**Kick-off: robot vacuum and mop**

We are to supply a battery robot that vacuums and mops floors in homes. Our customer, a large appliance manufacturer, sells it with its own dock. Households with both carpet and hard floor complain that a damp pad soils their rugs. The customer reopens our contract every year and compares us with rivals, so it expects second sources for bought units. Plan for 300,000 robots a year.

What it must do:

- Be no more than 375 mm long or wide, vacuuming or mopping, soft bristles aside, and pass under furniture 100 mm off the floor.
- Weigh no more than 5.5 kg.
- Clean for 75 minutes on a charge, at a mean draw of 43 W.
- Drive at 0.25 m/s or more and climb on to rugs 5 mm thick.
- Keep the damp pad at least 50 mm above the floor while it cleans carpet, and change between vacuuming and mopping by itself within 5 s.
- Hold at least 250 ml of dirt and 180 ml of water.
- Reach dirt that lies against a skirting board.
- Sense furniture ahead or on either front corner before it pushes with 10 N, and stop at stairs in both directions.
- Let the owner empty it, refill it, clear hair and change pad and filter without tools.
- Work at 5 to 40 °C among dust, hair and spilt water.

The dock exists and can't change. From the centre of the robot it expects:

- two charge contacts, each 15 mm wide and 17 mm long, 88 mm apart, 123.5 mm ahead and 8 mm above the floor, fed with 20 V;
- a suction port 47 by 32 mm in the underside, its middle 55.5 mm to the right and 100 mm behind;
- a water inlet on the centre line, 149 mm behind.

# The design

**Where the damp pad goes**

The pad decides the layout. Lifting it under the body gains at most the ground clearance, 11 mm, against the 50 mm asked. Leaving it at the dock means a trip for every rug, not 5 s. So the pad is carried on top, lying at 78 mm, and is brought round the rear edge to the floor.

The pad takes the rear of the top. Ahead of it, a scanning turret some 15 mm tall would bring the 87 mm body to 102 mm, over the limit. A camera with a lamp behind the bumper's front does the steering instead.

**Filling 87 mm**

The bottom cover lies 11 mm above the floor and is 3 mm thick. The battery stands on it from 14 to 55.6 mm, the main board lies at 66 mm, the deck at 79 to 82 mm, and the top cover ends at 87 mm. Wheels and cleaning head sit near the middle, the battery ahead of them, and the bin, tank and blower behind.

The pack has eight common 18650 lithium-ion cells of 3.6 V and 2.6 Ah, in four pairs: 14.4 V × 5.2 Ah = 74.9 Wh, and 74.9 / 43 = 1.7 h. Iron phosphate cells burn less easily, but their 53.8 Wh would last just 1.25 h, with nothing left for the way to the dock. Fully charged, the pack gives 16.8 V: the controller's pulses hold the 12 V motors to a mean of 12 V, and the blower's driver is ordered for up to 17 V.

**Carrying the pad round the edge**

The tray's front edge must pass behind the body, so its hinges move back by at least 65 mm while they drop by 78 mm. A single swinging arm on that arc would be 44 mm long, with its pivot 83 mm behind centre. There the body's rim lies only 147 mm from the centre line, so an arm beside the tray, whose front corners reach 146 mm, would stand outside the body. A belt or slide would need a curved guide open to hair and water.

I use a linkage with turning pivots. In each flank a 30.5 mm crank swings a hanging rocker through a rod. A roller on the same crank pin steers a slotted arm that is pivoted on the rocker. Only the arms leave the flanks, through slits 7.5 mm wide. The crank turns 241°.

One worm gearmotor drives both flanks through a 4 mm square cross shaft and 13:39 gears. At 35 rpm the stroke takes 241 / (35 / 3 × 6) = 3.4 s. Tray, wet pad and arms come to about 0.25 kg by estimate. At the steepest part of the path their centre rises about 100 mm per radian of crank, so the need is 2.5 N × 0.1 m = 0.25 N·m against 0.8 N·m rated. The worm holds any position. Motor current is meant to reveal a trapped finger; how hard the arms and tray pinch before it does has to be worked out, then tested.

Two torsion springs hold the tray on a stop in the air. On the floor each is wound to 0.57 × (70 + 44) = 65 N·mm and presses the cloth down.

The arms are zinc die-castings. A stamped steel arm would need its lug, hinge boss and spring seat joined on.

**Driving wheels beside a wide head**

Between the head's gear cover and the tyre only 11.5 mm is free, so no motor fits on the wheel axis. Each motor lies on the pivot of its wheel arm, 55 mm ahead, and three 13:48 spur stages lead back to the wheel, 50:1 in all. At 4,000 rpm a 72 mm tyre runs at 0.30 m/s.

Climbing a 5 mm edge needs 24.5 N × 36 mm × 0.51 = 0.45 N·m a wheel. The drive gives 0.4 N·m for long runs and 0.85 N·m for moments. At that peak the last mesh carries 0.85 N·m / 14.4 mm = 59 N. An acetal pinion would see about 59 / (3.8 × 0.6 × 0.26) = 100 MPa and break, so that cluster is zinc. Two 685 ball bearings carry each axle, the inboard one almost under the middle of the tyre.

A spring of about 14 N, 26 mm above the pivot, gives 14 × 26 / 55 = 7 N at the tyre. That is well under the wheel's load, so the body rests on its stops, and a wheel over a hole drops by 25 mm.

**Getting dirt in and hair out**

A bristle roller winds hair into its tufts. I use two rubber rollers, 30 mm across and 170 mm long, turning against each other. One motor drives both at 4.5:1: 5,400 / 4.5 = 1,200 rpm, with 0.08 N·m rated and 0.2 N·m in a jam.

The head hangs on two parallel wire links and rises by 6 mm, more than a rug's edge. A latch opens its frame, and the rollers tip out by hand. Their drive pegs, a square and a hexagon, can't be swapped.

The edge brush turns at 250 rpm. Its tips reach 180 mm from the centre line, 11 mm past the body's side. Hair winds up under its hub, and a screw there would need a screwdriver. So two fingers on the hub snap over a ledge in the gearmotor's output. Bent by 0.45 mm, each presses with some 3.4 N, and its slanted barb lets go at about 1.5 times that: 2 × 3.4 × 1.5 = 10 N, an easy pull by hand. The three arms are bonded into the hub and come off with it. A 28 W blower draws air through bin and filter.

**Knocks and stairs**

The bumper floats on two pins with 3.5 mm of travel, and swings about the far pin when a corner is hit. Two sprung levers work light barriers. At full travel each spring gives about 5 N on a 17 mm arm, against 26 mm at the bumper: 2 × 5 × 17 / 26 = 6.5 N.

Six cliff sensors look down. The front pair looks 25 mm ahead of the caster, so a stop from 0.30 m/s takes at least 0.3² / (2 × 0.025) = 1.8 m/s², and more with the sensor's delay, which has still to be added. The rear pair sits 45 mm behind the wheel axis. Harder forward acceleration than 0.5 m/s² could lift the caster, and braking in reverse is the same case, so √(2 × 0.5 × 0.045) = 0.2 m/s would leave no room for the sensor's delay. Reversing is limited to 0.1 m/s, which stops in 0.1² / (2 × 0.5) = 10 mm if the wheels are braked. Coasting wheels would roll on, so at an edge the controller brakes the motors to a stand before it switches them off, in reverse by no more than 0.5 m/s².

**Making 300,000 a year**

That volume pays for hard tools, so most pieces are moulded, die-cast or stamped.

- The chassis is PBT with 30% glass: stiff, and it takes up far less water than nylon.
- Covers are PC-ABS with walls of mostly 3 mm; the tray, bin and top cover are PC.
- Wheel arms and caster fork are glass-filled nylon.
- Flank frames, cranks, rockers and arms are zinc, because thin plates with bosses and pins come out in one shot.

Most moulded walls lean by about 0.5 to 1°, and the main inside corners are rounded. Motors of sizes 385 and 545, the bearings, pins and screws are common sizes.

**Wires, water and assembly**

Fourteen sockets round the main board take the leads, most of which run high in the body, with slack at wheels and head. The bottom cover's leads end in two pad blocks that meet spring pins, and its water manifold plugs on to the pump. It therefore comes off with no lead or tube attached. No wire goes to the tray.

Wheel modules enter the chassis from below. Head, blower, pump, pad drive and board follow from above, then deck, top cover and bumper. Battery, bottom cover and edge brush go on from below, then flank covers, bin and tray. For service the battery lies behind the bottom cover. A wheel also needs the deck off, as its lead is unplugged at the board.

**Check against the brief**

- Size: met. 340 by 338 mm vacuuming, about 345 mm long with the pad down, 87 mm high in both states.
- Headroom: while the pad swings, its tail rises to about 145 mm and needs some 75 mm free behind. The robot must change over in the open.
- Mass: 5.0 kg as drawn, which leaves at most 0.5 kg for a weight at the caster; the complete robot is to be weighed.
- Running time: met by calculation, 104 minutes at 43 W with a new pack, which leaves 29 for the way to the dock and for ageing; to be tested. On carpet at full power the robot draws 5.1 A × 14.4 V = 73 W and lasts only 61 minutes. Lithium-ion cells burn more easily than iron phosphate ones: the pack has protection, fuse and thermistor, and its safety in a fault is to be tested.
- Speed: met, 0.30 m/s. Rugs: torque and head lift suffice, but on a 5 mm edge the wheels bear 36 × 0.51 = 18 mm ahead of the axle, beyond the centre of mass, so the caster lifts. Its weight must bring that centre further ahead; then grip is to be tested.
- Pad: met, 78 mm up and 3.4 s.
- Dirt: not shown yet. The room is about 122 × 49 × 59 mm, 313 ml after its hollows, but its open inlet starts 30 mm above its floor. What it holds in use is to be measured; under 250 ml, the inlet needs a flap that keeps the dirt in. Water: about 210 ml by estimate, to be measured.
- Skirting: the bristles reach it; pick-up is to be tested.
- Touch: 6.5 N by calculation; to be tested with friction. Stairs: missed until a weight holds the caster down; then to be tested with braked wheels.
- Care without tools: met for bin, tank, rollers, pad, filter and edge brush, which is pulled off by hand; the hold of its snap is to be tested.
- 5 to 40 °C, dust, hair and spilt water: to be tested.
- Dock: met, contacts and ports lie at the given places: contacts of 15 by 17 mm, 88 mm apart, 123.5 mm ahead and 8 mm up; the 47 by 32 mm port 55.5 mm to the right and 100 mm behind; the water inlet 149 mm behind. The board's charger makes up to 16.8 V from the 20 V.
- Second sources: met for the common sizes and for the cells, where few iron phosphate ones of this size would hold 2.1 Ah; missed for units of no standard shape, such as the blower, pump, gearmotors, camera and vision module. Each of these needs a second maker, approved to the same drawing.

The weakest point is balance. I estimate the centre of mass 13 mm ahead of the axle, so the caster carries 49 × 13 / 125 = 5 N, and about 2 N with a full tank and wet pad. With a full bin too, the robot may rock back while the pad swings. To keep the pad on top, a steel weight must hold the caster down, or the robot could fall on someone at a stair. Its size has to be worked out within the 5.5 kg and the free room there, and it needs an early trial.

**A light caster**

The model that follows still has no weight at the caster. That holds up release first of all, and so do the missing second makers.

design.py (build123d, millimetres) builds the pieces and their assembly, and ends with product, the parts list, where each made piece names the folder of its shop programs. Its other words: bodies: what moves as one, the first standing still; joins: how the copies of a body hold; joints: a tree, each at 0 in the pose drawn; flexible: thin and springy; stops: copies that meet at the end of a range; loops: pins that close a linkage; couples: gears, screws, belts and cables; followers: pushed along until they touch; rolls: how it runs on the floor; springs: their two ends; cables: drawn only; order: each copy with the way it comes from, and how far; show: about six seconds of the product at work; along: threaded on before the wire is fixed; limbs: a latch, tab or flap that bends as part of its piece; yearly: how many are made in a year; spec: the ratings, loads, sizes and flows of such a product; drives: what moves each axis; tools: tool points with their payload. Part 1 of 5:

FILE: design.py
"""Robot vacuum and mop whose pad stows on top. x is to its right, y ahead, z up from the floor under the badge."""
import functools
import math

from build123d import *


# ---- Mouldings and screws
WALL, DRAFT, SLIGHT = 3.0, 1.0, 0.6
PILOT, CLEAR, BOSS = 2.3, 3.2, 7.0  # for ST2.9 thread-forming screws
PILOT_S, CLEAR_S = 1.7, 2.4  # for ST2.2
WASHER_T, SEAM_W, SEAM_DEEP = 0.5, 0.6, 0.3
COVE, SMALL_COVE, POST_COVE = 1.2, 0.8, 1.6  # fillets in the inside corners of thick walls and of thin ones, and round tall posts
SHUT_OFF, GATE_SINK = 3.5, 0.6  # the lean of faces on which a mould's halves meet; the depth of a dimple that hides a gate

# ---- Body
TOP, COVER_Z = 87, 84.5
UNDER, RIM_Z, FLAT_R, REAR_R, NOSE_R = 11, 22, 148, 168.8, 164.5
FLOOR0, FLOOR1 = 26, 29.3  # the chassis floor
DECK0, DECK1, SHELF0, SHELF1, DECK_R = 79, 82, 75, 78, 154.5
FRONT_R = 154  # the chassis wall behind the bumper
COVER_R, COVER_X, COVER_Y, COVER_TAIL = 147, 148.2, -55, -102
COVER_KNEE = (116, COVER_Y), (111, -60.5)
BUTTON_Y, BUTTON_D, RING_D, BADGE_D, DISH_D = 58, 35, 37, 31, 177
BUTTON_TRAVEL, BUTTON_SEAT, BUTTON_FLAT = 0.6, 76, 18
SWITCH_BODY, SWITCH_HIGH, SWITCH_GAP, SWITCH_TRAVEL = 3.5, 5, 0.1, 0.8  # a 6 x 6 x 5 tact switch that makes at 0.3
SNAP_LEGS = [(60, 126), (126, 60), (136, -12), (88, -60)]
DECK_SCREWS = [(24, 137), (-24, 137), (86, 113), (-86, 113), (79, -72.3), (-40, -72.3), (-98.2, -61.2)]
COVER_SCREWS = [(59, 94, 17.5), (-59, 94, 17.5), (107, -63, 17.5), (-123, -63, 17.5), (-123, -101.5, 23.5)]  # z: the chassis boss's foot
SLIT0, SLIT1, SLIT_Y, SLIT_FOOT_Y = 144.8, 152.3, -11, 9
FLANK_CENTRE, FLANK_R, FLANK_Y, FLANK_POST = (16.5, -12), 149, (-3, -72), (157.2, -11)
FLANK_SCREW_Z, BRACKET_Z, BRACKET_Y, BRACKET_TIP = 72, (74, 77), (-14, -5.7), 160.6  # one screw clamps the post, the flank frame's bracket and the flank cover

# ---- Bumper. It floats on two pins: a knock ahead slides it back, a knock on a cheek swings it about the far pin and trips that side's lever
BUMPER_R, BUMPER_Z, BUMPER_END, BUMPER_LEAN, BUMPER_TRAVEL = 171, 21, 3.5, 3.0, 3.5
BUMPER_CENTRE = (0, -2)  # of its wall, which so stands out further at the sides than ahead
BUMPER_ARC = BUMPER_R - BUMPER_CENTRE[1]
RIM_R0, RIM_R1, CHAMFER_Z = 151.5, 161.5, 79
CHEEK, CHEEK_R = ((161.5, 9), (178, 50)), 30  # where each end of the bumper draws in
WINDOW_ANGLE, WINDOW_W, WINDOW_Z, WINDOW_END = 30.5, 64, (44, 66), 168
WINDOW_GATE = (BUMPER_ARC - 0.6 - (WINDOW_Z[0] - BUMPER_Z) * math.tan(math.radians(BUMPER_LEAN)), 0, WINDOW_Z[0] + 0.15 + GATE_SINK)
RECESS_Y, RECESS_Z, PANE_Z, RECESS_W, PANE_W = 161.5, (43, 88), (50, 84), 51, 33
STRIP_Z, STRIP_R, STRIP_SCREW_R = (22.3, 25.8), 161.6, 164.6
STRIP_ANGLES = [15, 46, 58, 78, 102, 122, 134, 165]
GUIDE_PIN = (78, 124.5)
LEVER_PIVOT, LEVER_TIP, LEVER_Z, LEVER_SPRING = (38, 139), (64.4, 152.05), 32.5, (55, 126, 143)

# ---- Underside
CASTER_Y, CASTER_WELL, CASTER_TRAIL, CASTER_D, CASTER_W = 130.5, 48, 10, 22, 23
CHARGE_AT, CHARGE_SIZE, CHARGE_Z, CHARGE_T = (44, 123.5), (15, 17), 8, 0.4
PATCH_Y, PATCH_SIZE = 88, (52, 29)
TRACKER, CARPET = (-88, 98), (-28, 106.5)
CLIFFS = [(43, 146, -13, 20.2), (149, 55, 110.5, 20.2), (128, -50, 0, 15.2)]  # x, y, heading, height of the seat
CLIFF_BOX, CLIFF_ROOF = (32.4, 12, 3.5), 1.25
TONGUE_SCREW, TONGUE_ROOF = (-7, -102, 12.8), 18.2
OUTLETS, TUBE_Z = [(0, -115), (108, -77.5), (-108, -77.5)], 15.4
EDGE, EDGE_MOTOR, EDGE_EARS, EDGE_REACH, EDGE_PHASE = (114, 88), (96, 86), [(111, 74), (84, 100)], 66.5, 82

# ---- Drive wheels: three spur stages of 13 to 48 teeth, 50 to 1
MODULE, PINION_TEETH, WHEEL_TEETH = 0.6, 13, 48
STAGE = MODULE * (PINION_TEETH + WHEEL_TEETH) / 2
AXLE, TYRE_D, TYRE_X, RIM_D, TREAD_BLOCKS = (-5, 36), 72, (108.5, 127.5), 59, 18
ARM_RISE = math.degrees(math.asin(4 / (3 * STAGE)))
ARM_X, ARM_SPLIT, ARM_WALL, ARM_R, ARM_NOSE, SLEEVE_D, SLEEVE_X, TRUNNION_D = (128, 141), 133, 1.5, 17.3, 13, 32, 112, 7
WHEEL_DROP = 27
HORN, HORN_R, ANCHOR, SPRING_X = (54, 58), 3.6, (-15.5, 64), 135.9
HOOD_X, HOOD_R = (105, 132.5), 38.6
BEARINGS_X, AXLE_TIP_D = (116.5, 126), 4  # two 685 ball bearings, 5 x 11 x 5
CAP_Z, CAP_SCREWS, CRADLE_X = 23, [(134.5, 72.2), (124, 78.5)], (114.5, 118.5)
FINGER_REACH = 16.5  # the arm's finger trips the drop switch 23 degrees down, after 21 of the wheel's 25 of travel
MOTOR_D, MOTOR_L, MOTOR_SHAFT, MOTOR_HOLES = 27.7, 38, 2.3, 16  # motor can of size 385

# ---- Cleaning head
ROLLERS, ROLLER_D, ROLLER_X, SLEEVE_OD, SLEEVE_ID = [(-4, 15), (-35, 15)], 30, (-88, 82), 24.5, 21
ROLLER_TEETH, IDLER_TEETH, DRIVER_TEETH, HEAD_GEAR_ANGLE = 32, 16, 26, 65
HEAD_Y, HEAD_X, HEAD_Z, HEAD_WALL = (-51, 12), (-96.5, 82.7), (5.5, 30.7), 2
BIG_MOTOR_D, BIG_MOTOR_L, BIG_MOTOR_SHAFT, BIG_MOTOR_HOLES = 35.8, 50, 3.17, 25  # motor can of size 545
HEAD_WELL = (-105, 105, -57, 27)
THROAT_X, THROAT_Y, THROAT_Z = (-28, 68), -36, (40, 54)
CASE_X = (85, 87.2, 94.5, 97)  # gear case: back, floor, rim, cover
CASE_R, CASE_EARS = 12.6, [(78.5, -13), (78.5, -24)]
BAILS, BAIL_L, BAIL_X, BAIL_D, BAIL_SADDLES = [(29.5, 33), (38, 50)], 72, 102, 2.5, [50, 77]
HEAD_LIFT, HEAD_DROP = 6, 2  # from where it lies on a level floor, which carries it by its rollers
FRAME_Z, FRAME_HINGE, FRAME_OPEN, LATCH_BEND = (3, 5.4), (18.5, 8.5), 149, -6

# ---- Pad drive: in each flank a crank swings a hanging rocker by a rod, and its roller steers the bent arm that is pivoted on this rocker
CRANK, CRANK_R, CRANK_START, CRANK_SWEEP = (-41.5, 48.5), 30.5, 63, 241
ROCKER_PIVOT, ROD_PIN, ARM_PIVOT = (5.5, 73.5), (22.5, 49.5), (33, 30.5)
ARM_SLOT = (134, -40.5, 1)
STUD_D, PIN_D, CAM_ROLLER_D, ROLLER_FLANGE, ROCKER_JOURNAL, FRAME_FOOT = 3.6, 3, 6, 0.85, 5.6, 24.5
PAD_MODULE, CRANK_TEETH, SHAFT_TEETH, SHAFT_ANGLE, SHAFT_SQUARE = 0.8, 39, 13, 125, 4
PAD_SHIFT = 0.35  # in modules: the pinion's teeth are shifted out, the crank gear's in
FRAME_X, ROCKER_X, CRANK_X, ROD_X, PAD_ARM_X, BAR_X = (141.4, 143.4), (143.8, 147), (145.1, 147.1), (147.4, 148.6), (149.2, 151.7), 155.9
FRAME_EARS, FRAME_BOSS_X = [(124, 28, 69), (134.5, -71, 40)], 137.8
PAD_MOTOR_X, PAD_MOTOR_EARS = (-88, -66), [(-62.8, -66), (-45.2, -66)]
PAD_Z, BACKING_Z, TRAY_Z, TRAY_R, RIB_PITCH = (78.3, 81.3), (81.3, 82.9), (83.1, 85.6), 168, 7.5
TRAY_GAP, TRAY_X, TRAY_HINGE, KNUCKLE_R, EAR_X, TRAY_TIP = 2, 146, (-62.5, 83.5), 2.9, (146.1, 148.9), 55
TRAY_NOTCHES = [(0, -106.5), (105, -70.5), (-105, -70.5)]
# Each hinge spring gives 0.57 N mm a degree, 65 N mm with the pad down: with its weight the pad bears on the floor with 3.4 N
COIL_WIRE, COIL_R, COIL_TURNS, COIL_PITCH, COIL_LEG, COIL_LEG_ANGLE, COIL_PRELOAD, COIL_END_X = 0.9, 2.15, 14, 0.95, 4.6, 55, 70, 145.3
LEG_SEAT_X, COIL_HOOD_X = 143, 142.2  # the inboard end of the arm's seat for the spring's leg, and the mouth of the tray's hood over the coils

# ---- Bin and tank
BIN_Y, BIN_TOP, BIN_WALL, TANK_R = -77, 72.4, 2.2, 155
BAY_TOP, LID_TOP, CAP_SEAT = BIN_TOP - 0.05, BIN_TOP + BIN_WALL, BIN_TOP + 1.1
BIN_LEFT, BIN_RIGHT = [(-64, BIN_Y), (-64, -134), (-73, -158)], [(101, BIN_Y), (110, -98), (126, -119.5)]
VALVE, VALVE_SCREW = (32, 79, -116, -84), (55.5, -94)
FILTER, SEAL_T, SEAL_GAP = (-57, -42.5, -126.2, -82), 2.5, 1.75  # its foam seal is squeezed by 30%
FILL_CAP, WATER_PORT = (94, -104), (90, 36.5)
LATCH_Y, LATCH_BOSS, LATCH_PEGS, LATCH_Z, LATCH_TRAVEL = -101, (125.2, -90), [(117, -87), (-54, -68.5)], 64, 4.5
LATCH_KEY, LATCH_BAR, LATCH_FORKS, LATCH_T = 9.6, (-68.5, -63.5), (79, -37.6), 2.5  # its key and two forks guide it over 165
EJECTOR, EJECTOR_W, EJECTOR_Y, EJECTOR_SEAT, EJECTOR_TRAVEL = (-54, 48.6), 9.4, (-77.25, -60), -59.5, 5
DOOR_X, DOOR_SILL, DOOR_HINGE, DOOR_T, DOOR_OPEN = (-33, 74), 22, (-79.3, 69.6), 2, 107
CATCH_X, CATCH_BITE, CATCH_BEND = (-22, -4), 0.7, -5
LID_RIBS, GUIDE_Y, GUIDE_W = (-10, 20.5, 51), (-124, BIN_Y), 3  # a rail under the deck runs in a groove over the first rib
NOTCH, NOTCH_ROOF, REFILL_PORT = (-10, 10, -156, -143.6), 20, (0, -149.3)
BLOWER, BLOWER_X, BLOWER_D, BLOWER_EARS = (-102, 45), (-94, -70), 56, [(-102, -79), (-102, -121)]
NECK_D, NECK_X, MOUTH_D = 32, -67, 24  # the blower's inlet

# ---- Electrics
BATTERY, CEILING, ROOF = (-69, 69, 42, 87.5, 14, 55.6), 57.4, 59.9  # eight 18650 cells, two by two by two, and the roof of their bay
BOARD, BOARD_Z, BOARD_T = (-75, 75, 40, 122), 66, 1.6
BOARD_SCREWS = [(56, 58), (-56, 58), (50, 108), (-50, 108), (0, 76)]
SOCKETS = {  # where each plug enters the board's edge
    "blower": (-62, 40), "pad motor": (-44, 40), "battery": (-24, 40), "speaker": (12, 40), "roller motor": (28, 40), "pump": (60, 40), "left wheel": (-75, 63), "left sensors": (-75, 88),
    "right wheel": (75, 60), "edge motor": (75, 77), "right sensors": (75, 106), "vision": (14, 122), "charge pads": (-36, 122), "front sensors": (-12, 122),
}
SINK, FINS, VISION_SCREWS = (-22, 30, 92, 121), 9, [(-27.5, 97.5), (35.5, 97.5)]
CAMERA_SCREWS, CAMERA_Z, SPEAKER = [(10, 140.5), (-10, 140.5)], 50, (-20, 12)
WALL_SENSOR_R, WALL_SENSOR_Z = 141, 47
DROP_SWITCH, BUMP_SENSOR, BIN_SENSOR, PUMP_SCREW = (122.5, 60, 56), (38, 111.5), (-78, -136.5), (123, -63)
PUMP_OUTLET, CONTACTS, CONTACT_SCREW, ANTENNA = (91.5, -66), (-37, 50), (-37, 62, ROOF + 2), (0, 128)
COVER_PLUGS, PLUG_SIZE, PAD_BLOCK_Z, SOCKET_EAR = [(0, 97.3, 0), (-123, -83, 90)], (16, 7), (19.5, 23), (12, 0, FLOOR1 + 1.3)  # x, y, heading
PLUNGER_X, PLUNGER_L, PLUNGER_TRAVEL = 7.5, 9.2, (0, 2.5)
POST_Z = 37.5  # top of the short bosses

X, Y, Z = (1, 0, 0), (0, 1, 0), (0, 0, 1)
SIDES = (1, -1)
SIDE_VIEW, REAR_VIEW = Plane.YZ, Plane.XZ


def polar(r, angle, centre=(0, 0)):
    return centre[0] + r * math.cos(math.radians(angle)), centre[1] + r * math.sin(math.radians(angle))


def heading(a, b):
    return math.degrees(math.atan2(b[1] - a[1], b[0] - a[0]))


def both(*points):
    """The points and their mirror images on the left."""
    return [(s * p[0], *p[1:]) for p in points for s in SIDES]


def on_arm(along, up=0):
    """A place on the wheel arm, measured from its pivot toward the axle."""
    return polar(up, 90 - ARM_RISE, polar(3 * STAGE - along, -ARM_RISE, AXLE))


PIVOT = on_arm(0)
LID_SCREWS = [on_arm(k * STAGE, v) for k in (1.5, 2.5) for v in (16.6, -16.6)]
HEAD_GEAR = polar(MODULE * (PINION_TEETH + ROLLER_TEETH) / 2, HEAD_GEAR_ANGLE, ROLLERS[0])
HEAD_MOTOR = polar(MODULE * (DRIVER_TEETH + WHEEL_TEETH) / 2, HEAD_GEAR_ANGLE, HEAD_GEAR)
IDLER_REACH = MODULE * (ROLLER_TEETH + IDLER_TEETH) / 2
IDLER_ANGLE = math.degrees(math.acos((math.dist(*ROLLERS) - MODULE * IDLER_TEETH) / 2 / IDLER_REACH))
IDLERS = [polar(IDLER_REACH, 180 - IDLER_ANGLE, ROLLERS[0]), polar(IDLER_REACH, IDLER_ANGLE, ROLLERS[1])]
CASE_SCREWS = [(-19.5, 7), (-27, 40), (-12, 49.5)]
BAIL_ENDS = [(y - BAIL_L, z) for y, z in BAILS]
BAIL_SCREWS = [(s * x, y + 3.3, z + BAIL_D / 2 + 0.1) for x, (y, z) in zip(BAIL_SADDLES, BAILS) for s in SIDES]
CRANK_PEG = polar(CRANK_R, CRANK_START, CRANK)
ROD_L = math.dist(CRANK_PEG, ROD_PIN)
CROSS_SHAFT = polar(PAD_MODULE * (CRANK_TEETH + SHAFT_TEETH) / 2, SHAFT_ANGLE, CRANK)
PLUG_PLACES = [Pos(x, y) * Rot(0, 0, a) for x, y, a in COVER_PLUGS]
CLIFF_PLACES = [Pos(s * x, y, z) * Rot(0, 0, s * a) for x, y, a, z in CLIFFS for s in SIDES]


# ---- Sketches
def outline(*points):
    """A face through (x, y) corners; (x, y, r) is a corner rounded by r, (x, y, "arc") the middle of an arc."""
    path = []
    for before, p, after in zip(points[-1:] + points[:-1], points, points[1:] + points[:1]):
        here = Vector(*p[:2])
        if len(p) > 2 and p[2] and p[2] != "arc":
            u, v = ((Vector(*q[:2]) - here).normalized() for q in (before, after))
            half = math.radians(u.get_angle(v)) / 2
            back, crown = p[2] / math.tan(half), p[2] / math.sin(half) - p[2]
            path += [(here + u * back, False), (here + (u + v).normalized() * crown, True), (here + v * back, False)]
        else:
            path.append((here, len(p) > 2 and p[2] == "arc"))
    edges = []
    for k, (a, middle) in enumerate(path):
        (b, bent), (c, _) = path[(k + 1) % len(path)], path[(k + 2) % len(path)]
        if not middle and (b - a).length > 1e-6:
            edges.append(Edge.make_three_point_arc(a, b, c) if bent else Edge.make_line(a, b))
    face = Face(Wire(edges))
    return face if face.normal_at().Z > 0 else -face


def symmetric(*points):
    """An outline from its right half."""
    return outline(*points, *((-p[0], *p[1:]) for p in points[::-1] if p[0]))


def rect(x0, x1, y0, y1, r=0):
    return outline((x0, y0, r), (x1, y0, r), (x1, y1, r), (x0, y1, r))


def centred(w, h, r=0, at=(0, 0)):
    return rect(at[0] - w / 2, at[0] + w / 2, at[1] - h / 2, at[1] + h / 2, r)


def disc(d, at=(0, 0)):
    return Face(Wire.make_circle(d / 2, Plane((*at[:2], 0))))


def discs(d, places):
    return [disc(d, p) for p in places]


def hull(*circles):
    """The belt round (centre, radius) pairs that are listed anticlockwise."""
    leave = [heading(a, b) - math.degrees(math.acos((ra - rb) / math.dist(a, b))) for (a, ra), (b, rb) in zip(circles, circles[1:] + circles[:1])]
    points = []
    for (centre, r), start, end in zip(circles, leave[-1:] + leave[:-1], leave):
        points += [polar(r, start, centre), (*polar(r, start + (end - start) % 360 / 2, centre), "arc"), polar(r, end, centre)]
    return outline(*points)


def slot(a, b, width):
    return hull((a, width / 2), (b, width / 2))


def sector(r0, r1, a0, a1, centre=(0, 0)):
    middle = (a0 + a1) / 2
    return outline(polar(r1, a0, centre), (*polar(r1, middle, centre), "arc"), polar(r1, a1, centre), polar(r0, a1, centre), (*polar(r0, middle, centre), "arc"), polar(r0, a0, centre))


def arch(centre, r, foot, lean=DRAFT):
    """A round-topped opening that widens by the lean down to its foot."""
    spread = (centre[1] - foot) * math.tan(math.radians(lean))
    a, b = polar(r, lean, centre), polar(r, 180 - lean, centre)
    return outline((a[0] + spread, foot), a, (centre[0], centre[1] + r, "arc"), b, (b[0] - spread, foot))


def teeth(module, count, shift=0, backlash=0.12):
    """Involute spur gear, 20 degrees, with a tooth on +x; each flank is one arc."""
    pitch, angle = module * count / 2, math.radians(20)
    base, root, tip = pitch * math.cos(angle), pitch - (1.25 - shift) * module, pitch + (1 + shift) * module

    def half(r):
        roll = math.acos(min(base / r, 1))
        return math.degrees(((math.pi + 4 * shift * math.tan(angle)) * module - backlash) / 4 / pitch + math.tan(angle) - angle - math.tan(roll) + roll)

    start, points = max(base, root), []
    for k in range(count):
        a = 360 * k / count
        for way in (-1, 1):
            flank = [polar(start, a + way * half(start)), (*polar(pitch, a + way * half(pitch)), "arc"), polar(tip, a + way * half(tip))]
            points += (([polar(root, a + way * 0.9 * half(start))] if start > root else []) + flank)[::-way]
    return outline(*points)


def mesh(a, a_teeth, a_turn, b, b_teeth):
    """The turn at which the gear at b meshes with the gear at a."""
    line = heading(a, b)
    return line + 180 + 180 / b_teeth + (line - a_turn) * a_teeth / b_teeth


def faces_of(shapes):
    return [f for s in (shapes if isinstance(shapes, list) else [shapes]) for f in (faces_of(list(s)) if isinstance(s, list) else s.faces())]


def twins(*shapes):
    """The shapes and their mirror images on the left."""
    images = [s.mirror(Plane.YZ) for s in shapes]
    return [*shapes, *(-s if isinstance(s, Face) and s.normal_at().Z < 0 else s for s in images)]


# ---- Features
def prism(shapes, start, end, taper=DRAFT, on=Plane.XY):
    """The sketches as they are at start, extruded to end and narrowing by the draft on the way."""
    solids, way = [], math.copysign(1, end - start)
    for face in faces_of(shapes):
        solid = Solid.extrude(Pos(0, 0, start) * face, (0, 0, end - start))
        if taper:
            solid = solid.draft([f for f in solid.faces() if abs(f.normal_at().Z) < 0.5], Plane((0, 0, start), z_dir=(0, 0, way)), taper)
        solids.append(on.location * solid)
    return solids


def block(shape, start, end, taper=DRAFT, on=Plane.XY):
    return prism(shape, start, end, taper, on)[0]


def pad(shapes, start, end, taper=DRAFT, on=Plane.XY, mode=Mode.ADD):
    if taper:
        add(prism(shapes, start, end, taper, on), mode=mode)
    else:
        extrude([on.offset(start).location * f for f in faces_of(shapes)], amount=end - start, dir=on.z_dir, mode=mode)


def pocket(shapes, start, end, taper=DRAFT, on=Plane.XY):
    pad(shapes, start, end, taper, on, Mode.SUBTRACT)


def holes(d, places, start, end, on=Plane.XY, taper=0):
    pocket(discs(d, places), start, end, taper, on)


def turned(*points):
    """A solid of revolution about z from its (radius, z) outline."""
    return Solid.revolve(REAR_VIEW.location * outline(*points), 360, Axis.Z)


def spin(*points, mode=Mode.ADD):
    revolve(REAR_VIEW.location * outline(*points), axis=Axis.Z, mode=mode)


def bosses(places, foot, under=None):
    """Screw bosses up to the z of each place. Tall ones are cored from under, as far as the pilot's floor."""
    tall = [p for p in places if under is not None and p[2] - foot > 14]
    add([block(disc(BOSS if p in tall else BOSS - 0.8, p), p[2], foot, -SLIGHT) for p in places])
    pilots = [block(disc(PILOT + 0.1, p), p[2], p[2] - 10.2, SLIGHT) for p in places]
    add(pilots + [block(disc(BOSS - 3.2, p), p[2] - 12, under, -SLIGHT) for p in tall], mode=Mode.SUBTRACT)


def corners_of(shape):
    """The edges at which two faces meet at more than 50 degrees, with the sign of the turn: 1 outside, -1 inside."""
    sides = {}
    for face in shape.faces():
        for edge in face.edges():
            sides.setdefault(edge, []).append(face)
    for edge, faces in sides.items():
        first, second = (face.normal_at(edge @ 0.5) for face in (faces[0], faces[-1]))
        if first.get_angle(second) > 50:
            yield edge, math.copysign(1, first.cross(second).dot(edge % 0.5))


def inside_corners(shape):
    return ShapeList(edge for edge, turn in corners_of(shape) if turn < 0)


def coved(room, mouth, r=COVE):
    """A pocket that is open toward mouth, with its other corners rounded."""
    rim = room.faces().sort_by(Axis((0, 0, 0), mouth))[-1].edges()
    return room.solid().fillet(r, [edge for edge, turn in corners_of(room) if turn > 0 and edge not in rim])


def roots(walls, level, way=1, r=COVE):
    """Walls that stand on a level or hang from it, each with a fillet round its foot."""
    plate = block(centred(400, 400), level, level - way, 0)
    joints = [(plate + wall).solid() for wall in walls]
    return [joint.fillet(r, inside_corners(joint).filter_by_position(Axis.Z, level - 0.01, level + 0.01)) - plate for joint in joints]


def dimple(gate, d, way):
    """Sinks a pin gate, so that its vestige stays under a face that runs close to another."""
    pocket(disc(d, gate), gate[2] + way * GATE_SINK, gate[2], 20)


def mirrored(part):
    with BuildPart() as left:
        add(part)
        mirror(about=Plane.YZ, mode=Mode.REPLACE)
    return left.part


# ---- Outlines that several pieces share
def cover_tail(gap):
    """The right half of the top cover's rear edge, moved back by gap."""
    (x0, y0), (x1, y1) = COVER_KNEE
    return [(0, COVER_TAIL - gap, "arc"), (x1 + 0.6 * gap, y1 - 0.8 * gap), (x0 + 0.4 * gap, y0 - gap)]


def cover_plan(inset=0):
    r, x = COVER_R - inset, COVER_X - inset
    return symmetric(*cover_tail(-inset), (x, COVER_Y + inset, 2), (x, FLANK_Y[0] - inset), (r, FLANK_Y[0] - inset), (r, 0), (0, r, "arc"))


def bin_plan(gap=0, r=0):
    """All that lies between the bin's sides, behind its front."""
    left, right = [(x - gap, y) for x, y in BIN_LEFT], [(x + gap, y) for x, y in BIN_RIGHT]
    return outline((left[0][0], BIN_Y + gap, r), *left[1:], (left[2][0], -190), (right[2][0], -190), *right[:0:-1], (right[0][0], BIN_Y + gap, r))


def tongue_plan(gap=0):
    """The tongue of the bottom cover that carries the middle water outlet under the bin."""
    x, y = OUTLETS[0]
    return outline((x + 5 + gap, BIN_Y + 4), (x + 5 + gap, y), (x, y - 5 - gap, "arc"), (x - 5 - gap, y), (-19 - gap, -92 - gap, "arc"), (-43 - gap, BIN_Y - 1 - gap), (-43 - gap, BIN_Y + 4))


def dish(offset=0):
    """The underside with its conical skirt, or the room above it."""
    return turned((0, UNDER + offset), (FLAT_R - offset / 4, UNDER + offset), (FLAT_R + 25.2 - offset / 4, UNDER + 12 + offset), (FLAT_R + 25.2 - offset / 4, TOP), (0, TOP))


def brush_dome(offset=0):
    rings = [(7, 15.5, EDGE), (8.2, 23, (109, 85)), (11.3, 32.5, (102, 80)), (20, 36, (101, 79.5))]
    return Solid.make_loft([Wire.make_circle(r - 0.8 * offset, Plane((*c, z + offset))) for z, r, c in rings], ruled=True)


def underside_plan():
    plan = (disc(2 * NOSE_R) & rect(-180, 180, FLANK_Y[0], 180)) + (disc(2 * REAR_R) & rect(-SLIT0, SLIT0, -180, 0))
    plan += twins((disc(2 * FLANK_R, FLANK_CENTRE) & rect(SLIT0 - 1, 180, -66, FLANK_Y[0])).face())
    return (plan - twins(outline((SLIT0, SLIT_FOOT_Y), (SLIT0, -90), (170, -90), (170, -56), (BAR_X + 0.8, -56), (BAR_X + 0.8, -45), (SLIT1, -45), (SLIT1, SLIT_FOOT_Y)), outline((158.6, FLANK_Y[0]), (180, FLANK_Y[0]), (180, 30), (165, 30), (158.6, 8))) - bin_plan(0.5) + tongue_plan()).face()


@functools.cache
def make_bottom_cover():
    inner, (px, py), (pw, pl) = UNDER + WALL, CHARGE_AT, CHARGE_SIZE
    seats = both(CHARGE_AT)
    with BuildPart() as cover:
        add([dish(), brush_dome()])
        pad([centred(pw + 6, pl + 8, 0, p) for p in seats], UNDER + 0.2, CHARGE_Z + 0.6, 35)
        add(twins(block(outline((py - pl / 2 - 10, UNDER + 0.2), (py - pl / 2 - 1.8, CHARGE_Z + 0.7), (py - pl / 2 - 1.8, UNDER + 0.2)), px - pw / 2 - 1, px + pw / 2 + 1, 0, SIDE_VIEW)))  # ramps behind the charge pads
        pad(rect(-86, 10, -74, -58), UNDER + 0.2, UNDER - 2.6, 55)  # ramp behind the rollers
        add([dish(WALL), brush_dome(WALL)], mode=Mode.SUBTRACT)
        pocket(rect(-84, 8, -72, -60), inner + 0.1, inner - 2.6, 55)
        pad(slot((0, BIN_Y - 1), (0, OUTLETS[0][1] + 8), 7), UNDER + 0.1, UNDER - 0.9, 45)  # ridge under the middle tube
        add(block(underside_plan(), 0, RIM_Z, 0), mode=Mode.INTERSECT)
        # wells, sensor pockets, screw cups, flank posts and seats for the plugs, all standing on the inside
        risers = [block(disc(d + 4, p), top, UNDER, -DRAFT) for d, p, top in ((CASTER_WELL, (0, CASTER_Y), FLOOR0 - 0.2), (27, TRACKER, FLOOR0 - 0.2), (10, CARPET, RIM_Z - 0.5))]
        risers += [place * block(centred(*CLIFF_BOX), CLIFF_ROOF, UNDER - place.position.Z, -DRAFT) for place in CLIFF_PLACES]
        risers += [place * block(rect(-16.2, 16.2, 0, 9.4, 3), CLIFF_ROOF, UNDER - place.position.Z, -DRAFT) for place in CLIFF_PLACES[:2]]
        risers += [block(disc(10.4, p), p[2], UNDER, -DRAFT) for p in COVER_SCREWS] + prism(discs(7.6, both(FLANK_POST)), BRACKET_Z[0], UNDER, -SLIGHT)
        risers += [place * block(centred(2.2, PLUG_SIZE[1], 0, (s * 5.5, 0)), PAD_BLOCK_Z[0], UNDER, -DRAFT) for place in PLUG_PLACES for s in SIDES]
        risers += [place * block(centred(6, 1.6, 0, (0, s * (PLUG_SIZE[1] / 2 + 0.95))), PAD_BLOCK_Z[0] + 2, UNDER, -SLIGHT) for place in PLUG_PLACES for s in SIDES]
        risers += [block(sector(5.1, 6.6, a, a + 50, PUMP_OUTLET), inner + 2.5, UNDER, -SLIGHT) for a in (10, 110, 240)]
        risers += prism(discs(6.4, OUTLETS), inner + 2.5, UNDER, -DRAFT)
        risers += prism(twins(sector(FLANK_R - 4.3, FLANK_R - 2.55, -12, -4, FLANK_CENTRE)), RIM_Z + 5, UNDER, -DRAFT)  # lips that keep the flank covers from turning
        inside = Pos(0, 0, 0.8) * dish()
        add([s for riser in risers for s in (riser & inside).solids()])
        pocket([disc(CASTER_WELL, (0, CASTER_Y)), disc(27, TRACKER), disc(10, CARPET)], FLOOR0, 0, -SLIGHT)
        add([place * s for place in CLIFF_PLACES for s in (block(centred(28.8, 8.4, 2), 0, -14, -DRAFT), block(centred(6, 4, 1), -1, 3, 0))], mode=Mode.SUBTRACT)
        add([place * block(rect(-14.2, 14.2, 0, 7.8, 1.5), -1, -14, -DRAFT) for place in CLIFF_PLACES[:2]], mode=Mode.SUBTRACT)  # the front pair's recesses open toward the rim
        add([block(disc(6.8, p), p[2] - WALL, 0, -DRAFT) for p in COVER_SCREWS], mode=Mode.SUBTRACT)
        pocket(discs(4.6, both(FLANK_POST)), FLANK_SCREW_Z, 0, -SLIGHT)
        holes(CLEAR, COVER_SCREWS, 0, FLOOR0)
        holes(CLEAR_S, both(FLANK_POST), FLANK_SCREW_Z - 2, BRACKET_Z[0] + 1)
        holes(2.6, OUTLETS, 0, RIM_Z)
        holes(CLEAR_S, [TONGUE_SCREW], 0, RIM_Z)
        pocket(disc(4.6, TONGUE_SCREW), TONGUE_SCREW[2], 0, -DRAFT)
        pocket([slot(p, polar(5, heading(p, (0, 0)), p), 2.6) for p in OUTLETS], inner, inner + 3, 0)  # each clocks its nozzle
        # openings for the head, its latch, the wheels, the edge brush and the charge pads
        x0, x1, y0, y1 = HEAD_WELL
        wheel = outline((107, -42, 2), (132, -42, 2), (132, -25), (142, -25, 2), (142, 48.5), (127.7, 48.5), (127.7, 36), (114, 36), (114, 41, 1), (107, 41, 2))
        head = outline((x1, y1, 2), (x0, y1, 2), (x0, -46), (-110, -46, 2), (-110, -62, 2), (-90, -62, 2), (-90, y0), (88, y0), (88, y0 + 3), (x1, y0 + 3, 2))
        pocket([head, *twins(wheel), disc(28, EDGE)], 0, FLOOR0, 0)
        pocket([centred(pw + 0.3, pl + 0.3, 0, p) for p in seats], inner + 1, 0, -DRAFT)
        # shallow recesses: patch, rating label, arcs beside the tracker and rings round the outlets
        pocket(centred(PATCH_SIZE[0] + 0.4, PATCH_SIZE[1] + 0.4, 7.2, (0, PATCH_Y)), UNDER - 1, UNDER + 0.8, 0)
        marks = [rect(-39, 39, 30, 39, 3), *(sector(r, r + 0.8, 5, 80, TRACKER) for r in (16, 18.5, 21)), *(disc(8, p) - disc(5.6, p) for p in OUTLETS)]
        pocket(marks + [disc(6, p) - disc(3.4, p) for p in both((118, -71))], UNDER - 1, UNDER + 0.3, 0)
    return cover.part


def tube_clip_blank():
    return block(slot(TONGUE_SCREW[:2], (1.5, TONGUE_SCREW[1]), 6), UNDER + WALL, TONGUE_ROOF - 0.4)


@functools.cache
def make_tube_clip():
    """Holds the middle tube down on the tongue, under the bin."""
    (x, y, _), foot = TONGUE_SCREW, UNDER + WALL
    with BuildPart() as clip:
        add(tube_clip_blank())
        pocket(arch((0, TUBE_Z), 1.35, foot), -y - 4, -y + 4, 0, REAR_VIEW)
        holes(PILOT_S, [(x, y)], foot, TONGUE_ROOF)
    return clip.part


def floor_plan():
    """The chassis floor with its ears for the wheel arms' trunnions."""
    side = FRAME_X[0] - 0.2
    plan = (disc(2 * FRONT_R) & rect(-side, side, 0, 180)) + (disc(331) & rect(-side, side, -180, 0))
    plan += twins(outline((ARM_X[1] + 0.3, PIVOT[0] - 7), (146.5, PIVOT[0] - 7), (146.5, 63), (134, 80), (130, 70), (ARM_X[1] + 0.3, 64.5)))
    return (plan - bin_plan(0.6, COVE)).face()


def wheel_hood(inset=0):
    """The hood over the right tyre, or the room in it."""
    x0, x1 = HOOD_X[0] + inset, HOOD_X[1] - inset
    sides = block(rect(x0, x1, -60, 80), FLOOR0, DECK0, SLIGHT)
    return block(arch(AXLE, HOOD_R + (0 if inset else WALL), FLOOR0), 100, 140, 0, SIDE_VIEW) & sides


def chassis_openings():
    arm = outline((ARM_X[0] - 0.4, -25), (HOOD_X[1], -25), (HOOD_X[1], -63), (150, -63), (150, PIVOT[0] - 7), (ARM_X[1] + 0.3, PIVOT[0] - 7), (ARM_X[1] + 0.3, 64), (ARM_SPLIT + 0.4, 64), (ARM_SPLIT + 0.4, 68.8), (ARM_X[0] - 0.4, 68.8))
    motor = rect(81.5, SLEEVE_X + 1, PIVOT[0] - 15.5, PIVOT[0] + 15.5, 1)
    blower = rect(BLOWER_X[0] - 0.6, BLOWER_X[1] + 0.6, BLOWER[0] - 25, BLOWER[0] + 25, 1) + rect(BLOWER_X[0], -60, BLOWER[0] - 12, BLOWER[0] + 12)
    sockets = [place * centred(PLUG_SIZE[0] + 0.3, PLUG_SIZE[1] + 0.3, 0.6) for place in PLUG_PLACES]
    return [rect(*HEAD_WELL, 2), *twins(arm, motor), blower, disc(25.4, EDGE_MOTOR), disc(12, TRACKER), disc(6, PUMP_OUTLET), *sockets]


def chassis_rooms():
    """The rooms for the battery and, on each side, for the tyre, the arm under its upper stop, the motor and the trunnion."""
    bx0, bx1, by0, by1 = BATTERY[:4]
    notch = outline((-26.7, FLOOR0), (-24.8, 56.5, 6), (AXLE[0] - 4, 56.5), (AXLE[0] - 3, AXLE[1] + ARM_R), (AXLE[0] + 3, AXLE[1] + ARM_R), (AXLE[0] + 3.5, 56.5), (45.5, 56.5), (47.5, FLOOR0))
    mouth = outline((30, FLOOR0), (31, 39, 1), (37, 39, 1), (38, FLOOR0))  # where the tyre's room runs into the sleeve's arch
    arches = ((SLEEVE_D / 2 + 0.15, SLEEVE_X - 2, 130), (MOTOR_D / 2 + 0.5, 100, SLEEVE_X + 2), (TRUNNION_D / 2 + 0.15, 140, 150))
    cuts = [(notch, ARM_X[0] - 2.3, 135), (mouth, SLEEVE_X - 2, 131), *((arch(PIVOT, r, FLOOR0, SHUT_OFF), x0, x1) for r, x0, x1 in arches)]
    side = [block(section, x0, x1, 0, SIDE_VIEW) & block(rect(x0, x1, -60, 80), FLOOR0, 60, SHUT_OFF) for section, x0, x1 in cuts]
    bay = block(rect(bx0 - 0.3, bx1 + 0.3, by0 - 0.2, by1 + 0.3, 2), CEILING, FLOOR0, -SLIGHT)
    return [coved(bay, (0, 0, -1)), *twins(coved(wheel_hood(2.2), (0, 0, -1)), *side)]


def floor_roots(walls, level, way, r=COVE):
    """The fillets at the feet of walls on the chassis floor or under it; they stop short of its edges and openings."""
    def grown(face, by):
        return Face(face.outer_wire().offset_2d(by))
    high = r * (1 - math.sin(math.radians(SLIGHT)))
    gaps = [*chassis_openings(), grown(rect(*BATTERY[:4], 2), 0.6), *twins(rect(HOOD_X[0] + 2, HOOD_X[1], -44, 34), rect(SLEEVE_X - 2, 130, 30, PIVOT[0] + 16.7))]
    ground = prism(grown(floor_plan(), -0.3) - [grown(gap, 0.3) for gap in faces_of(gaps)], level, level + way * high, 0)
    return [solid for root in roots(walls, level, way, r) for patch in ground for solid in (root & patch or Part()).solids()]


def webbed(shapes, start, end):
    """Walls as one frame, with fillets where they meet."""
    frames = prism(Sketch() + shapes, start, end, SLIGHT)
    return [frame.fillet(POST_COVE, corners) if (corners := inside_corners(frame)) else frame for frame in frames]

@functools.cache
def make_chassis():
    """Carries every module; all of it is hidden by the covers."""
    bx0, bx1, by0, by1 = BATTERY[:4]
    low = UNDER + WALL + 0.1
    with BuildPart() as chassis:
        pad(floor_plan(), FLOOR0, FLOOR1, 0)
        pocket(chassis_openings(), FLOOR0, FLOOR1, 0)
        # caster socket, lever posts and spring seats
        pad(disc(10, (0, CASTER_Y)), FLOOR1, 42, SLIGHT)
        pad(disc(15, (0, CASTER_Y)), FLOOR1, FLOOR1 + 2.4, SLIGHT)
        pocket(disc(9.6, (0, CASTER_Y)), FLOOR0, FLOOR0 + 3)
        pocket(disc(5.45, (0, CASTER_Y)), FLOOR0, 42, SLIGHT)
        pocket(disc(6.4, (0, CASTER_Y)), FLOOR0 + 3, FLOOR0 + 4.2, 25)
        pad(discs(5.9, both(LEVER_PIVOT)), FLOOR1, POST_Z - 1.5, SLIGHT)
        pocket(discs(PILOT + 0.1, both(LEVER_PIVOT)), POST_Z - 1.5, FLOOR0, SLIGHT)
        sx, sy, _ = LEVER_SPRING
        pad(twins(outline((sx - 4.6, sy - 2), (sx + 4.6, sy - 2), (sx + 4.6, sy + 5), (sx + 2.8, sy + 5), (sx + 2.8, sy), (sx - 2.8, sy), (sx - 2.8, sy + 5), (sx - 4.6, sy + 5))), FLOOR1, LEVER_Z + 3.5, SLIGHT)
        pad(twins(rect(sx - 3, sx + 3, sy - 1, sy + 5)), FLOOR1, LEVER_Z - 2.6, 0)
        # bosses for the bottom cover and its two sockets
        add([block(disc(BOSS - 0.4, p), FLOOR0, p[2], SLIGHT) for p in COVER_SCREWS])
        pad(disc(BOSS - 0.8, COVER_SCREWS[-1]), FLOOR1, FLOOR1 + 4.2, SLIGHT)
        add([block(disc(PILOT + 0.1, p), p[2], p[2] + 8.2, SLIGHT) for p in COVER_SCREWS], mode=Mode.SUBTRACT)
        pad([place * disc(5, SOCKET_EAR) for place in PLUG_PLACES], FLOOR0, FLOOR0 - 2.4, SLIGHT)
        pocket([place * disc(PILOT_S + 0.1, SOCKET_EAR) for place in PLUG_PLACES], FLOOR1, FLOOR0 - 2.4, SLIGHT)
        # front wall with gaps for the camera and the bumper levers
        cheeks = twins(sector(FRONT_R - 4.2, FRONT_R, 39, 65))
        nose = prism(twins(sector(FRONT_R - 4.2, FRONT_R, 74.5, 84.5)), FLOOR1, DECK0, SLIGHT)
        pad(cheeks, FLOOR1, DECK0, SLIGHT)
        nose += prism(sector(FRONT_R - 3.5, FRONT_R, 83, 97), FLOOR1, CAMERA_Z, SLIGHT)
        add(nose)
        # walls of the bin's bay, open for the duct, the water port and the blower's mouth; the lid's flange rides up on to them
        (lx, _), (_, ly), _ = BIN_LEFT
        front, back = BIN_Y + 3.3, BIN_Y + 0.6
        corner = outline((THROAT_X[0] - 8, back), (THROAT_X[0] - 8, front), (lx - 3.3, front), (lx - 3.3, -84), (lx - 0.6, -84), (lx - 0.6, back, COVE))
        right = outline((WATER_PORT[0] + 5, back), (101.6, back, COVE), (110.6, -98), (114.6, -103.5), (114.6, -97), (113, -97, COVE), (103.4, front), (WATER_PORT[0] + 5, front))
        bay_walls = prism([corner, right, rect(lx - 3.3, lx - 0.6, ly, -120), rect(THROAT_X[1] + 8, WATER_PORT[0] - 5, back, front)], FLOOR1, BAY_TOP, SLIGHT)
        add(bay_walls)
        pocket(rect(100, 120, -110, -88), BIN_TOP, LATCH_Z - 0.5, SLIGHT)
        pocket(outline((-89, BIN_TOP - 3), (-81, BIN_TOP), (-89, BIN_TOP)), 100, 115, 0, SIDE_VIEW)
        # channel for the ejector, under the pad motor's ear; a notch for the latch's left tooth
        (ex, ez), half = EJECTOR, EJECTOR_W / 2
        bed, stop = ez - half - 0.1, EJECTOR_Y[1] - 3 - EJECTOR_TRAVEL
        pocket(centred(EJECTOR_W + 0.8, 8, 0, (ex, BIN_Y + 2)), BIN_TOP, bed, SLIGHT)
        pocket(rect(ex - 7.5, ex, BIN_Y - 2, BIN_Y + 6), BIN_TOP, LATCH_Z - 0.5, SLIGHT)
        pad([*(centred(2.4, 16, 0, (ex + s * 2.7, -66.5)) for s in SIDES), rect(ex - 3, ex + 3, stop - 2.4, stop + 0.13)], FLOOR1, bed, SLIGHT)
        pad(rect(ex - 4.6, ex + 4.6, EJECTOR_SEAT - 0.2, HEAD_WELL[2] - 0.1), FLOOR1, ez + half, SLIGHT)
        pocket(outline((ly - 1, BIN_TOP - 2), (ly + 6, BIN_TOP), (ly - 1, BIN_TOP)), lx - 4, lx, 0, SIDE_VIEW)
        slant = heading(*BIN_RIGHT[:2])
        pocket(outline((0, BIN_TOP - 2), (1.1, BIN_TOP), (0, BIN_TOP)), 0, 15, 0, Plane((101.6, back, 0), x_dir=polar(1, slant + 90), z_dir=polar(1, slant)))
        # the battery's bay, bulkheads ahead of the wheel motors, and webs that tie the tall bosses in and lead a knock on the front wall into the bay
        px, py = DECK_SCREWS[2]
        webs = [
            rect(bx1 + 2, 116, 66.5, 69.8), rect(48.5, 51.5, by1 + 2, 118), rect(50, 71, 106.5, 109.5), rect(bx1 + 0.5, bx1 + 3.8, 68, 134), rect(48.5, bx1 + 2, 116.5, 119.8),
            outline((bx1 + 2, py), (px + 2.1, py), (px + 7.4, py + 7), (px + 4.8, py + 9), (px + 0.5, py + 3.3), (bx1 + 2, py + 3.3)),
            outline((110.3, 68), (113.6, 68), (113.6, 113.6 * math.tan(math.radians(39))), polar(FRONT_R - 2, 39), (116, 98.8), (110.3, 94)),
        ]
        webs = [*twins(*webs), rect(-112, -bx1 - 2, 78, 81.3), rect(-105, -101.7, 80, 110)]
        knots = BOARD_SCREWS[2:4]  # these bosses stand where webs cross
        frame = webbed([*webs, *cheeks, *discs(BOSS + 1.4, knots), symmetric((bx1 + 3.2, by0 - 2.7, 4), (bx1 + 3.2, by1 + 3.2))], FLOOR1, ROOF)
        add(frame)
        pad(webs, FLOOR1, BOARD_Z - 4, SLIGHT)
        pad([rect(-39, THROAT_X[0] - 7, -61, -57.7), rect(THROAT_X[1] + 6, 81, -61, -57.7)], FLOOR1, 50, SLIGHT)
        pad([rect(x - 1.6, x + 1.6, -71, -59) for x in LATCH_FORKS], FLOOR1, LATCH_Z, SLIGHT)  # the latch's bar lies on these, between a horn and a deck boss
        pad(slot(PAD_MOTOR_EARS[1], DECK_SCREWS[5], 3), FLOOR1, CROSS_SHAFT[1] - 13, SLIGHT)
        pad([rect(x - 1.1, x + 1.1, LATCH_BAR[1] + 0.2, -60) for x in LATCH_FORKS], LATCH_Z, LATCH_Z + LATCH_T + 0.2, 0)
        braces = prism(twins(rect(22.5, 25.5, 139, 151), rect(5, 22, 135.5, 138.5)), FLOOR1, CAMERA_Z - 2, SLIGHT)
        add(braces)
        # the rear wall carries the shelf behind the blower
        rear_wall = block(sector(162.7, 165.3, 226, 243), FLOOR1, SHELF0, SLIGHT)
        add(rear_wall)
        pad(Rot(0, 0, heading((0, 0), BLOWER_EARS[1])) * rect(160.5, 164, -2.5, 2.5), FLOOR1, BLOWER[1] - 1, SLIGHT)
        # the latch's post and key
        latch_post = block(centred(11, 8.5, 3, LATCH_BOSS), LATCH_Z, FLOOR1, -SLIGHT)
        add(latch_post)
        pad(centred(LATCH_KEY, 4.6, 0.4, LATCH_BOSS), LATCH_Z, LATCH_Z + 2.7, 0)
        pocket(disc(PILOT_S + 0.1, LATCH_BOSS), LATCH_Z + 3, LATCH_Z - 5, SLIGHT)
        # window and boss for the battery's contacts
        pocket(centred(12.3, 12.3, 1, CONTACTS), CEILING, ROOF, 0)
        pad(disc(5.4, CONTACT_SCREW), ROOF, CONTACT_SCREW[2], 0)
        pocket(disc(PILOT_S + 0.1, CONTACT_SCREW), CONTACT_SCREW[2], CEILING, SLIGHT)
        # wheel hoods
        saddle = block(arch(PIVOT, SLEEVE_D / 2 + 2.6, FLOOR0), 100, 140, 0, SIDE_VIEW) & block(rect(SLEEVE_X, ARM_X[0] - 0.2, 20, 80), FLOOR0, 60, SLIGHT)
        ear = block(arch(PIVOT, 6.6, FLOOR1), 140, 150, 0, SIDE_VIEW) & block(rect(ARM_X[1] + 0.3, 146, 20, 80), FLOOR1, 60, SLIGHT)
        add(twins(wheel_hood(), saddle, ear))
        heel = AXLE[0] - HOOD_R - WALL
        cove = rect(heel - COVE, heel + 1, FLOOR1, FLOOR1 + COVE) - disc(2 * COVE, (heel - COVE, FLOOR1 + COVE))
        add(twins(block(cove, HOOD_X[0] + 0.3, HOOD_X[1] - 0.3, 0, SIDE_VIEW)))
        # skirts under the floor round the head, guide pins for the bumper, ribs that hold the charge pads
        x0, x1, y0, y1 = HEAD_WELL
        skirts = [rect(x0, x1, y1, y1 + 2.3), rect(-88, 88, y0 - 2.3, y0), *twins(rect(x1, x1 + 2, -44, y1 + 2.3))]
        collar = [rect(-50, 50, by1 + 0.7, by1 + 3.2), rect(-bx1 - 3.2, bx1 + 3.2, by0 - 3.1, by0 - 0.6), *twins(rect(bx1 + 0.7, bx1 + 3.2, by0 - 1, by1 - 1))]
        ribs = [*(rect(x - 1.1, x + 1.1, y1 + 1, by0 - 1) for x in (12, 36, 60)), rect(bx1 + 2, 112, 66.5, 68.7), rect(38, 40.2, by1 + 2, 113), rect(38, 68, 111.5, 113.7)]
        grid = webbed(skirts + collar + twins(*ribs, rect(130, 140, -68, -65.8)), FLOOR0, low + 4.5)
        holders = prism([centred(2.2, 10, 0, (s * CHARGE_AT[0] + k * 9.9, CHARGE_AT[1])) for s in SIDES for k in SIDES], FLOOR0, UNDER + WALL + CHARGE_T, SLIGHT)
        add(grid + holders)
        pad(skirts, FLOOR0, low, SLIGHT)
        pad(collar, FLOOR0, low + 3, SLIGHT)
        pad(discs(4, both(GUIDE_PIN)), FLOOR0, STRIP_Z[0], SLIGHT)
        # bosses
        bosses([(*p, BOARD_Z) for p in BOARD_SCREWS[:2] + BOARD_SCREWS[4:]], CEILING + 1)
        bosses(both(FRAME_EARS[0]), 56)
        bosses(both(DROP_SWITCH), 44)
        (tx, ty), sensors = TRACKER, both((*polar(WALL_SENSOR_R, WINDOW_ANGLE), WALL_SENSOR_Z))
        places = [(*p, DECK0) for p in DECK_SCREWS] + [(*p, BOARD_Z) for p in BOARD_SCREWS[2:4]] + [(*p, CAMERA_Z) for p in CAMERA_SCREWS] + sensors + BAIL_SCREWS[2:]
        places += [(*p, CROSS_SHAFT[1] - 12) for p in PAD_MOTOR_EARS] + both(FRAME_EARS[1]) + [(*p, BLOWER[1]) for p in BLOWER_EARS]
        places += [(*p, POST_Z) for p in [(tx + 10, ty + 10), PUMP_SCREW, BIN_SENSOR, *both(BUMP_SENSOR), *VISION_SCREWS]] + BAIL_SCREWS[:2]
        pad([rect(x - 3.1, x + 3.1, HEAD_WELL[3], y) for x, y, _ in BAIL_SCREWS[:2]], FLOOR1, BAIL_SCREWS[0][2], SLIGHT)
        pad([centred(3.6, 6.8, 0, (x, y - 3.1)) for x, y, _ in BAIL_SCREWS[2:]], FLOOR1, BAIL_SCREWS[2][2], SLIGHT)
        posts = [latch_post, *(block(disc(BOSS, p), p[2], FLOOR1, -SLIGHT) for p in places if p[2] > 44 and p[:2] not in knots)]
        add(floor_roots([*frame, *nose, *braces, *bay_walls, rear_wall], FLOOR1, 1) + floor_roots(posts, FLOOR1, 1, POST_COVE))
        bosses(places, FLOOR1 - 0.5, FLOOR0)
        pocket(centred(6.6, 4.1, 1, LATCH_BOSS), LATCH_Z - 8.5, FLOOR0, -SLIGHT)
        pad(discs(BOSS - 0.6, EDGE_EARS + both(*CAP_SCREWS)), FLOOR1, 35.5, SLIGHT)
        pocket(discs(PILOT + 0.1, EDGE_EARS + both(*CAP_SCREWS)), FLOOR0, 34, SLIGHT)
        for (y, z), x in zip(BAILS, BAIL_SADDLES):
            groove = Rot(0, 0, 180) * arch((-y, -z), BAIL_D / 2 + 0.1, -z - 3)
            add(twins(block(groove, x - 5, x + 5, 0, SIDE_VIEW)), mode=Mode.SUBTRACT)
        add(chassis_rooms(), mode=Mode.SUBTRACT)
        pad(twins(rect(BAIL_X - 1.7, HOOD_X[0] + 1, -12, -4)), FLOOR0, BAILS[0][1] - BAIL_D / 2 - HEAD_DROP * (BAILS[0][0] + 12) / BAIL_L, SLIGHT)  # a lifted head hangs here by its lower bail
        add(floor_roots(grid + holders, FLOOR0, -1))
    return chassis.part


def deck_plan():
    wing = DECK_R - 2.7
    return symmetric(*cover_tail(-0.3), (SLIT0, COVER_Y + 0.3), (SLIT0, SLIT_Y + 2), (wing, SLIT_Y + 2), (wing, 0), (DECK_R, 0), (0, DECK_R, "arc"))


def rear_skin(inset=0):
    return block(disc(2 * (REAR_R - inset)), RIM_Z, SHELF1 - inset, SLIGHT)


def release_window(gap=0):
    return centred(9 + 2 * gap, 36 + 2 * gap, 4.5 + gap, (LATCH_Y, 48.5))


def release_panel(grow=0):
    """The field round the release button, seen from the right."""
    return outline((-112.5, RIM_Z), (-93 + grow, RIM_Z), (-93 + grow, 71 + grow, 4 + grow), (-112.5, 71 + grow))


def service_panel(grow=0):
    """The small field on the left rear quarter, seen from behind."""
    return rect(-91 - grow, -78 + grow, 51 - grow, 72 + grow, 2 + grow)


def seat_way():
    """A notch in the shelf's right edge, under the tray's hinge, by which the deck goes down past the arm's spring seat."""
    return rect(LEG_SEAT_X - 0.5, SLIT1, TRAY_HINGE[0] + 3, TRAY_HINGE[0] + 6.5, SMALL_COVE)


@functools.cache
def make_deck():
    """The inner deck, the shelf that the pad lies on, and the rear quarters of the body."""
    with BuildPart() as deck:
        add(rear_skin())
        add(rear_skin(WALL), mode=Mode.SUBTRACT)
        add(block(rect(-SLIT0, SLIT0, -180, COVER_Y + 2.6), RIM_Z, SHELF1, 0), mode=Mode.INTERSECT)
        pocket(bin_plan(1.1), RIM_Z, SHELF0, SLIGHT)
        bays = [rect(x, x + 38, -180, 0) for x in range(-139, 139, 40)]  # the shelf is thin between ribs: weight behind the axle unloads the caster
        pocket([(bay & disc(2 * REAR_R - 14)) - cover_plan(-2) - rect(-150, 150, COVER_Y - 2, 0) for bay in bays], SHELF0, SHELF0 + 1, 0)
        pocket(cover_plan(2.6), SHELF0, DECK0, 0)
        pad((deck_plan() - cover_plan(2.6)) & rect(-SLIT0, SLIT0, -180, COVER_Y + 2.6), SHELF1, DECK0, 0)
        pad(deck_plan(), DECK0, DECK1, 0)
        pocket(twins(seat_way()), SHELF0, SHELF1, 0)
        pocket(release_window(0.3), 110, 150, 0, SIDE_VIEW)
        seams = [block(panel(SEAM_W) - panel(), 110, 160, 0, view) for panel, view in ((release_panel, SIDE_VIEW), (service_panel, REAR_VIEW))]
        add([seam - rear_skin(SEAM_DEEP) for seam in seams], mode=Mode.SUBTRACT)
        # ribs that carry the top cover, pads for the bumper's rim
        grid = [*twins(*(rect(x, x + 2, -110, 150) for x in (36, 72, 108))), *(rect(-150, 150, y, y + 2) for y in (-80, -44, -8, 28, 88, 118))]
        ribs = (cover_plan(3.6) - cover_plan(5.6)) + [rib & cover_plan(4.6) for rib in grid]
        sound = rect(SPEAKER[0] - 14, SPEAKER[0] - 4, SPEAKER[1], 150)  # the speaker's way out to the gap round the cover
        pad(ribs - sound - discs(8, DECK_SCREWS) - [centred(6, 11, 0, p) for p in both(*SNAP_LEGS)], DECK1, COVER_Z, 0)
        pad(twins(*(rect(x, x + 2.4, -36, 34) for x in (40, 96))) + [rect(-97, 97, 32, 34.4), rect(-41, 41, -12, -9.6)], DECK0, DECK0 - 3, 0)
        spans = [(6, 38), (65.5, 74)]  # skirts behind the bumper, each with a fillet along its inner root
        skirts = prism(twins(*(sector(DECK_R - 2.6, DECK_R - 0.2, *span) for span in spans)), DECK0, WALL_SENSOR_Z + 17, SLIGHT)
        inner = prism(twins(*(sector(DECK_R - 5, DECK_R - 1.4, a + 0.2, b - 0.2) for a, b in spans)), DECK0, DECK0 - 2, 0)
        add([*skirts, *(root & zone for root, zone in zip(roots(skirts, DECK0, -1), inner))])
        pad(twins(sector(FRONT_R - 7.2, FRONT_R - 4.5, 40, 80)), DECK0, BOARD_Z - 3, SLIGHT)  # lips that back the chassis's front wall
        pad([sector(RIM_R0 + 0.3, DECK_R, a - 4, a + 4) for a in (12, 45, 90, 135, 168)], DECK1, TOP - WALL - 0.1, 0)
        pad([sector(COVER_R - 2, RIM_R0 - 0.7, a - half, a + half) for a, half in ((45, 6), (90, 9.5), (135, 6))], DECK1, DECK1 + 1.2, 20)  # seen in the gap round the cover
        pad([disc(32.2, SPEAKER) - disc(28.4, SPEAKER)], DECK0, DECK0 - 3, 0)
        pad(disc(8, (20, -30)) - disc(4.4, (20, -30)), DECK0, THROAT_Z[1] + 4.2 + HEAD_LIFT, SLIGHT)  # the head's upper stop
        pad([rect(x - 1.5, x + 1.5, LATCH_BAR[0] + 0.4, LATCH_BAR[1]) for x in LATCH_FORKS], DECK0, LATCH_Z + LATCH_T + 0.25, SLIGHT)  # these close the latch's forks
        (y0, y1), x, half = GUIDE_Y, LID_RIBS[0], GUIDE_W / 2 - 0.15
        pad(outline((x - half, y1), (x - half, y0 + 5), (x - 0.5, y0 + 0.5), (x + 0.5, y0 + 0.5), (x + half, y0 + 5), (x + half, y1)), DECK0, LID_TOP - 1, SLIGHT)  # the bin's rail
        holes(CLEAR, DECK_SCREWS, DECK0, DECK1)
        holes(3, [polar(7, a, SPEAKER) for a in range(0, 360, 60)], DECK0, DECK1)
        pocket([centred(3.6, 9, 0, p) for p in both(*SNAP_LEGS)], DECK0, TOP, 0)
        # well for the button's spring and stem, ways for the lamps' light
        pad(disc(13, (0, BUTTON_Y)), DECK0, DECK0 - 5, DRAFT)
        pocket(disc(9, (0, BUTTON_Y)), DECK1, BUTTON_SEAT, DRAFT)
        holes(4.3, [(0, BUTTON_Y)], DECK0 - 6, DECK0)
        holes(5, [polar(RING_D / 2, a, (0, BUTTON_Y)) for a in (0, 180)], DECK0, DECK1)
    return deck.part


@functools.cache
def make_top_cover():
    with BuildPart() as cover:
        pad(cover_plan(), COVER_Z, TOP, 0)
        chamfer(cover.edges().group_by(Axis.Z)[-1], 0.5)
        pocket(disc(DISH_D), TOP, TOP - 0.2, 80)
        pocket(disc(BADGE_D + 0.3), TOP, TOP - 1.2, 0)
        pocket(disc(3), TOP - 1.2, TOP - 1.2 - GATE_SINK, 20)  # room for the vestige of the badge's gate
        holes(RING_D + 0.2, [(0, BUTTON_Y)], COVER_Z, TOP)
        for x, y in SNAP_LEGS:  # legs that snap under the deck and let go as the cover is bowed up
            leg = outline((x + 0.3, COVER_Z), (x + 1.7, COVER_Z), (x + 1.7, DECK0 - 0.05), (x + 2.25, DECK0 - 0.05), (x + 2.25, DECK0 - 0.6), (x + 1.3, DECK0 - 2.9), (x + 0.5, DECK0 - 2.9))
            add(twins(block(leg, -y - 4, -y + 4, 0, REAR_VIEW)))
    return cover.part


@functools.cache
def make_badge():
    with BuildPart() as badge:
        Cylinder(BADGE_D / 2, 1.1, align=(Align.CENTER, Align.CENTER, Align.MIN))
        chamfer(badge.edges().sort_by(Axis.Z)[-1], 0.2)
    return badge.part


@functools.cache
def make_light_ring():
    """Stands on the deck, trapped by the top cover; its shoulder keeps the button in."""
    high, r = TOP - DECK1 - 0.15, RING_D / 2
    with BuildPart() as ring:
        spin((r + 0.6, 0), (r + 2.6, 0), (r + 2.5, COVER_Z - DECK1), (r, COVER_Z - DECK1), (r - 0.03, high), (r - 1.05, high), (r - 1, 1.7), (r + 0.55, 1.7))
    return ring.part
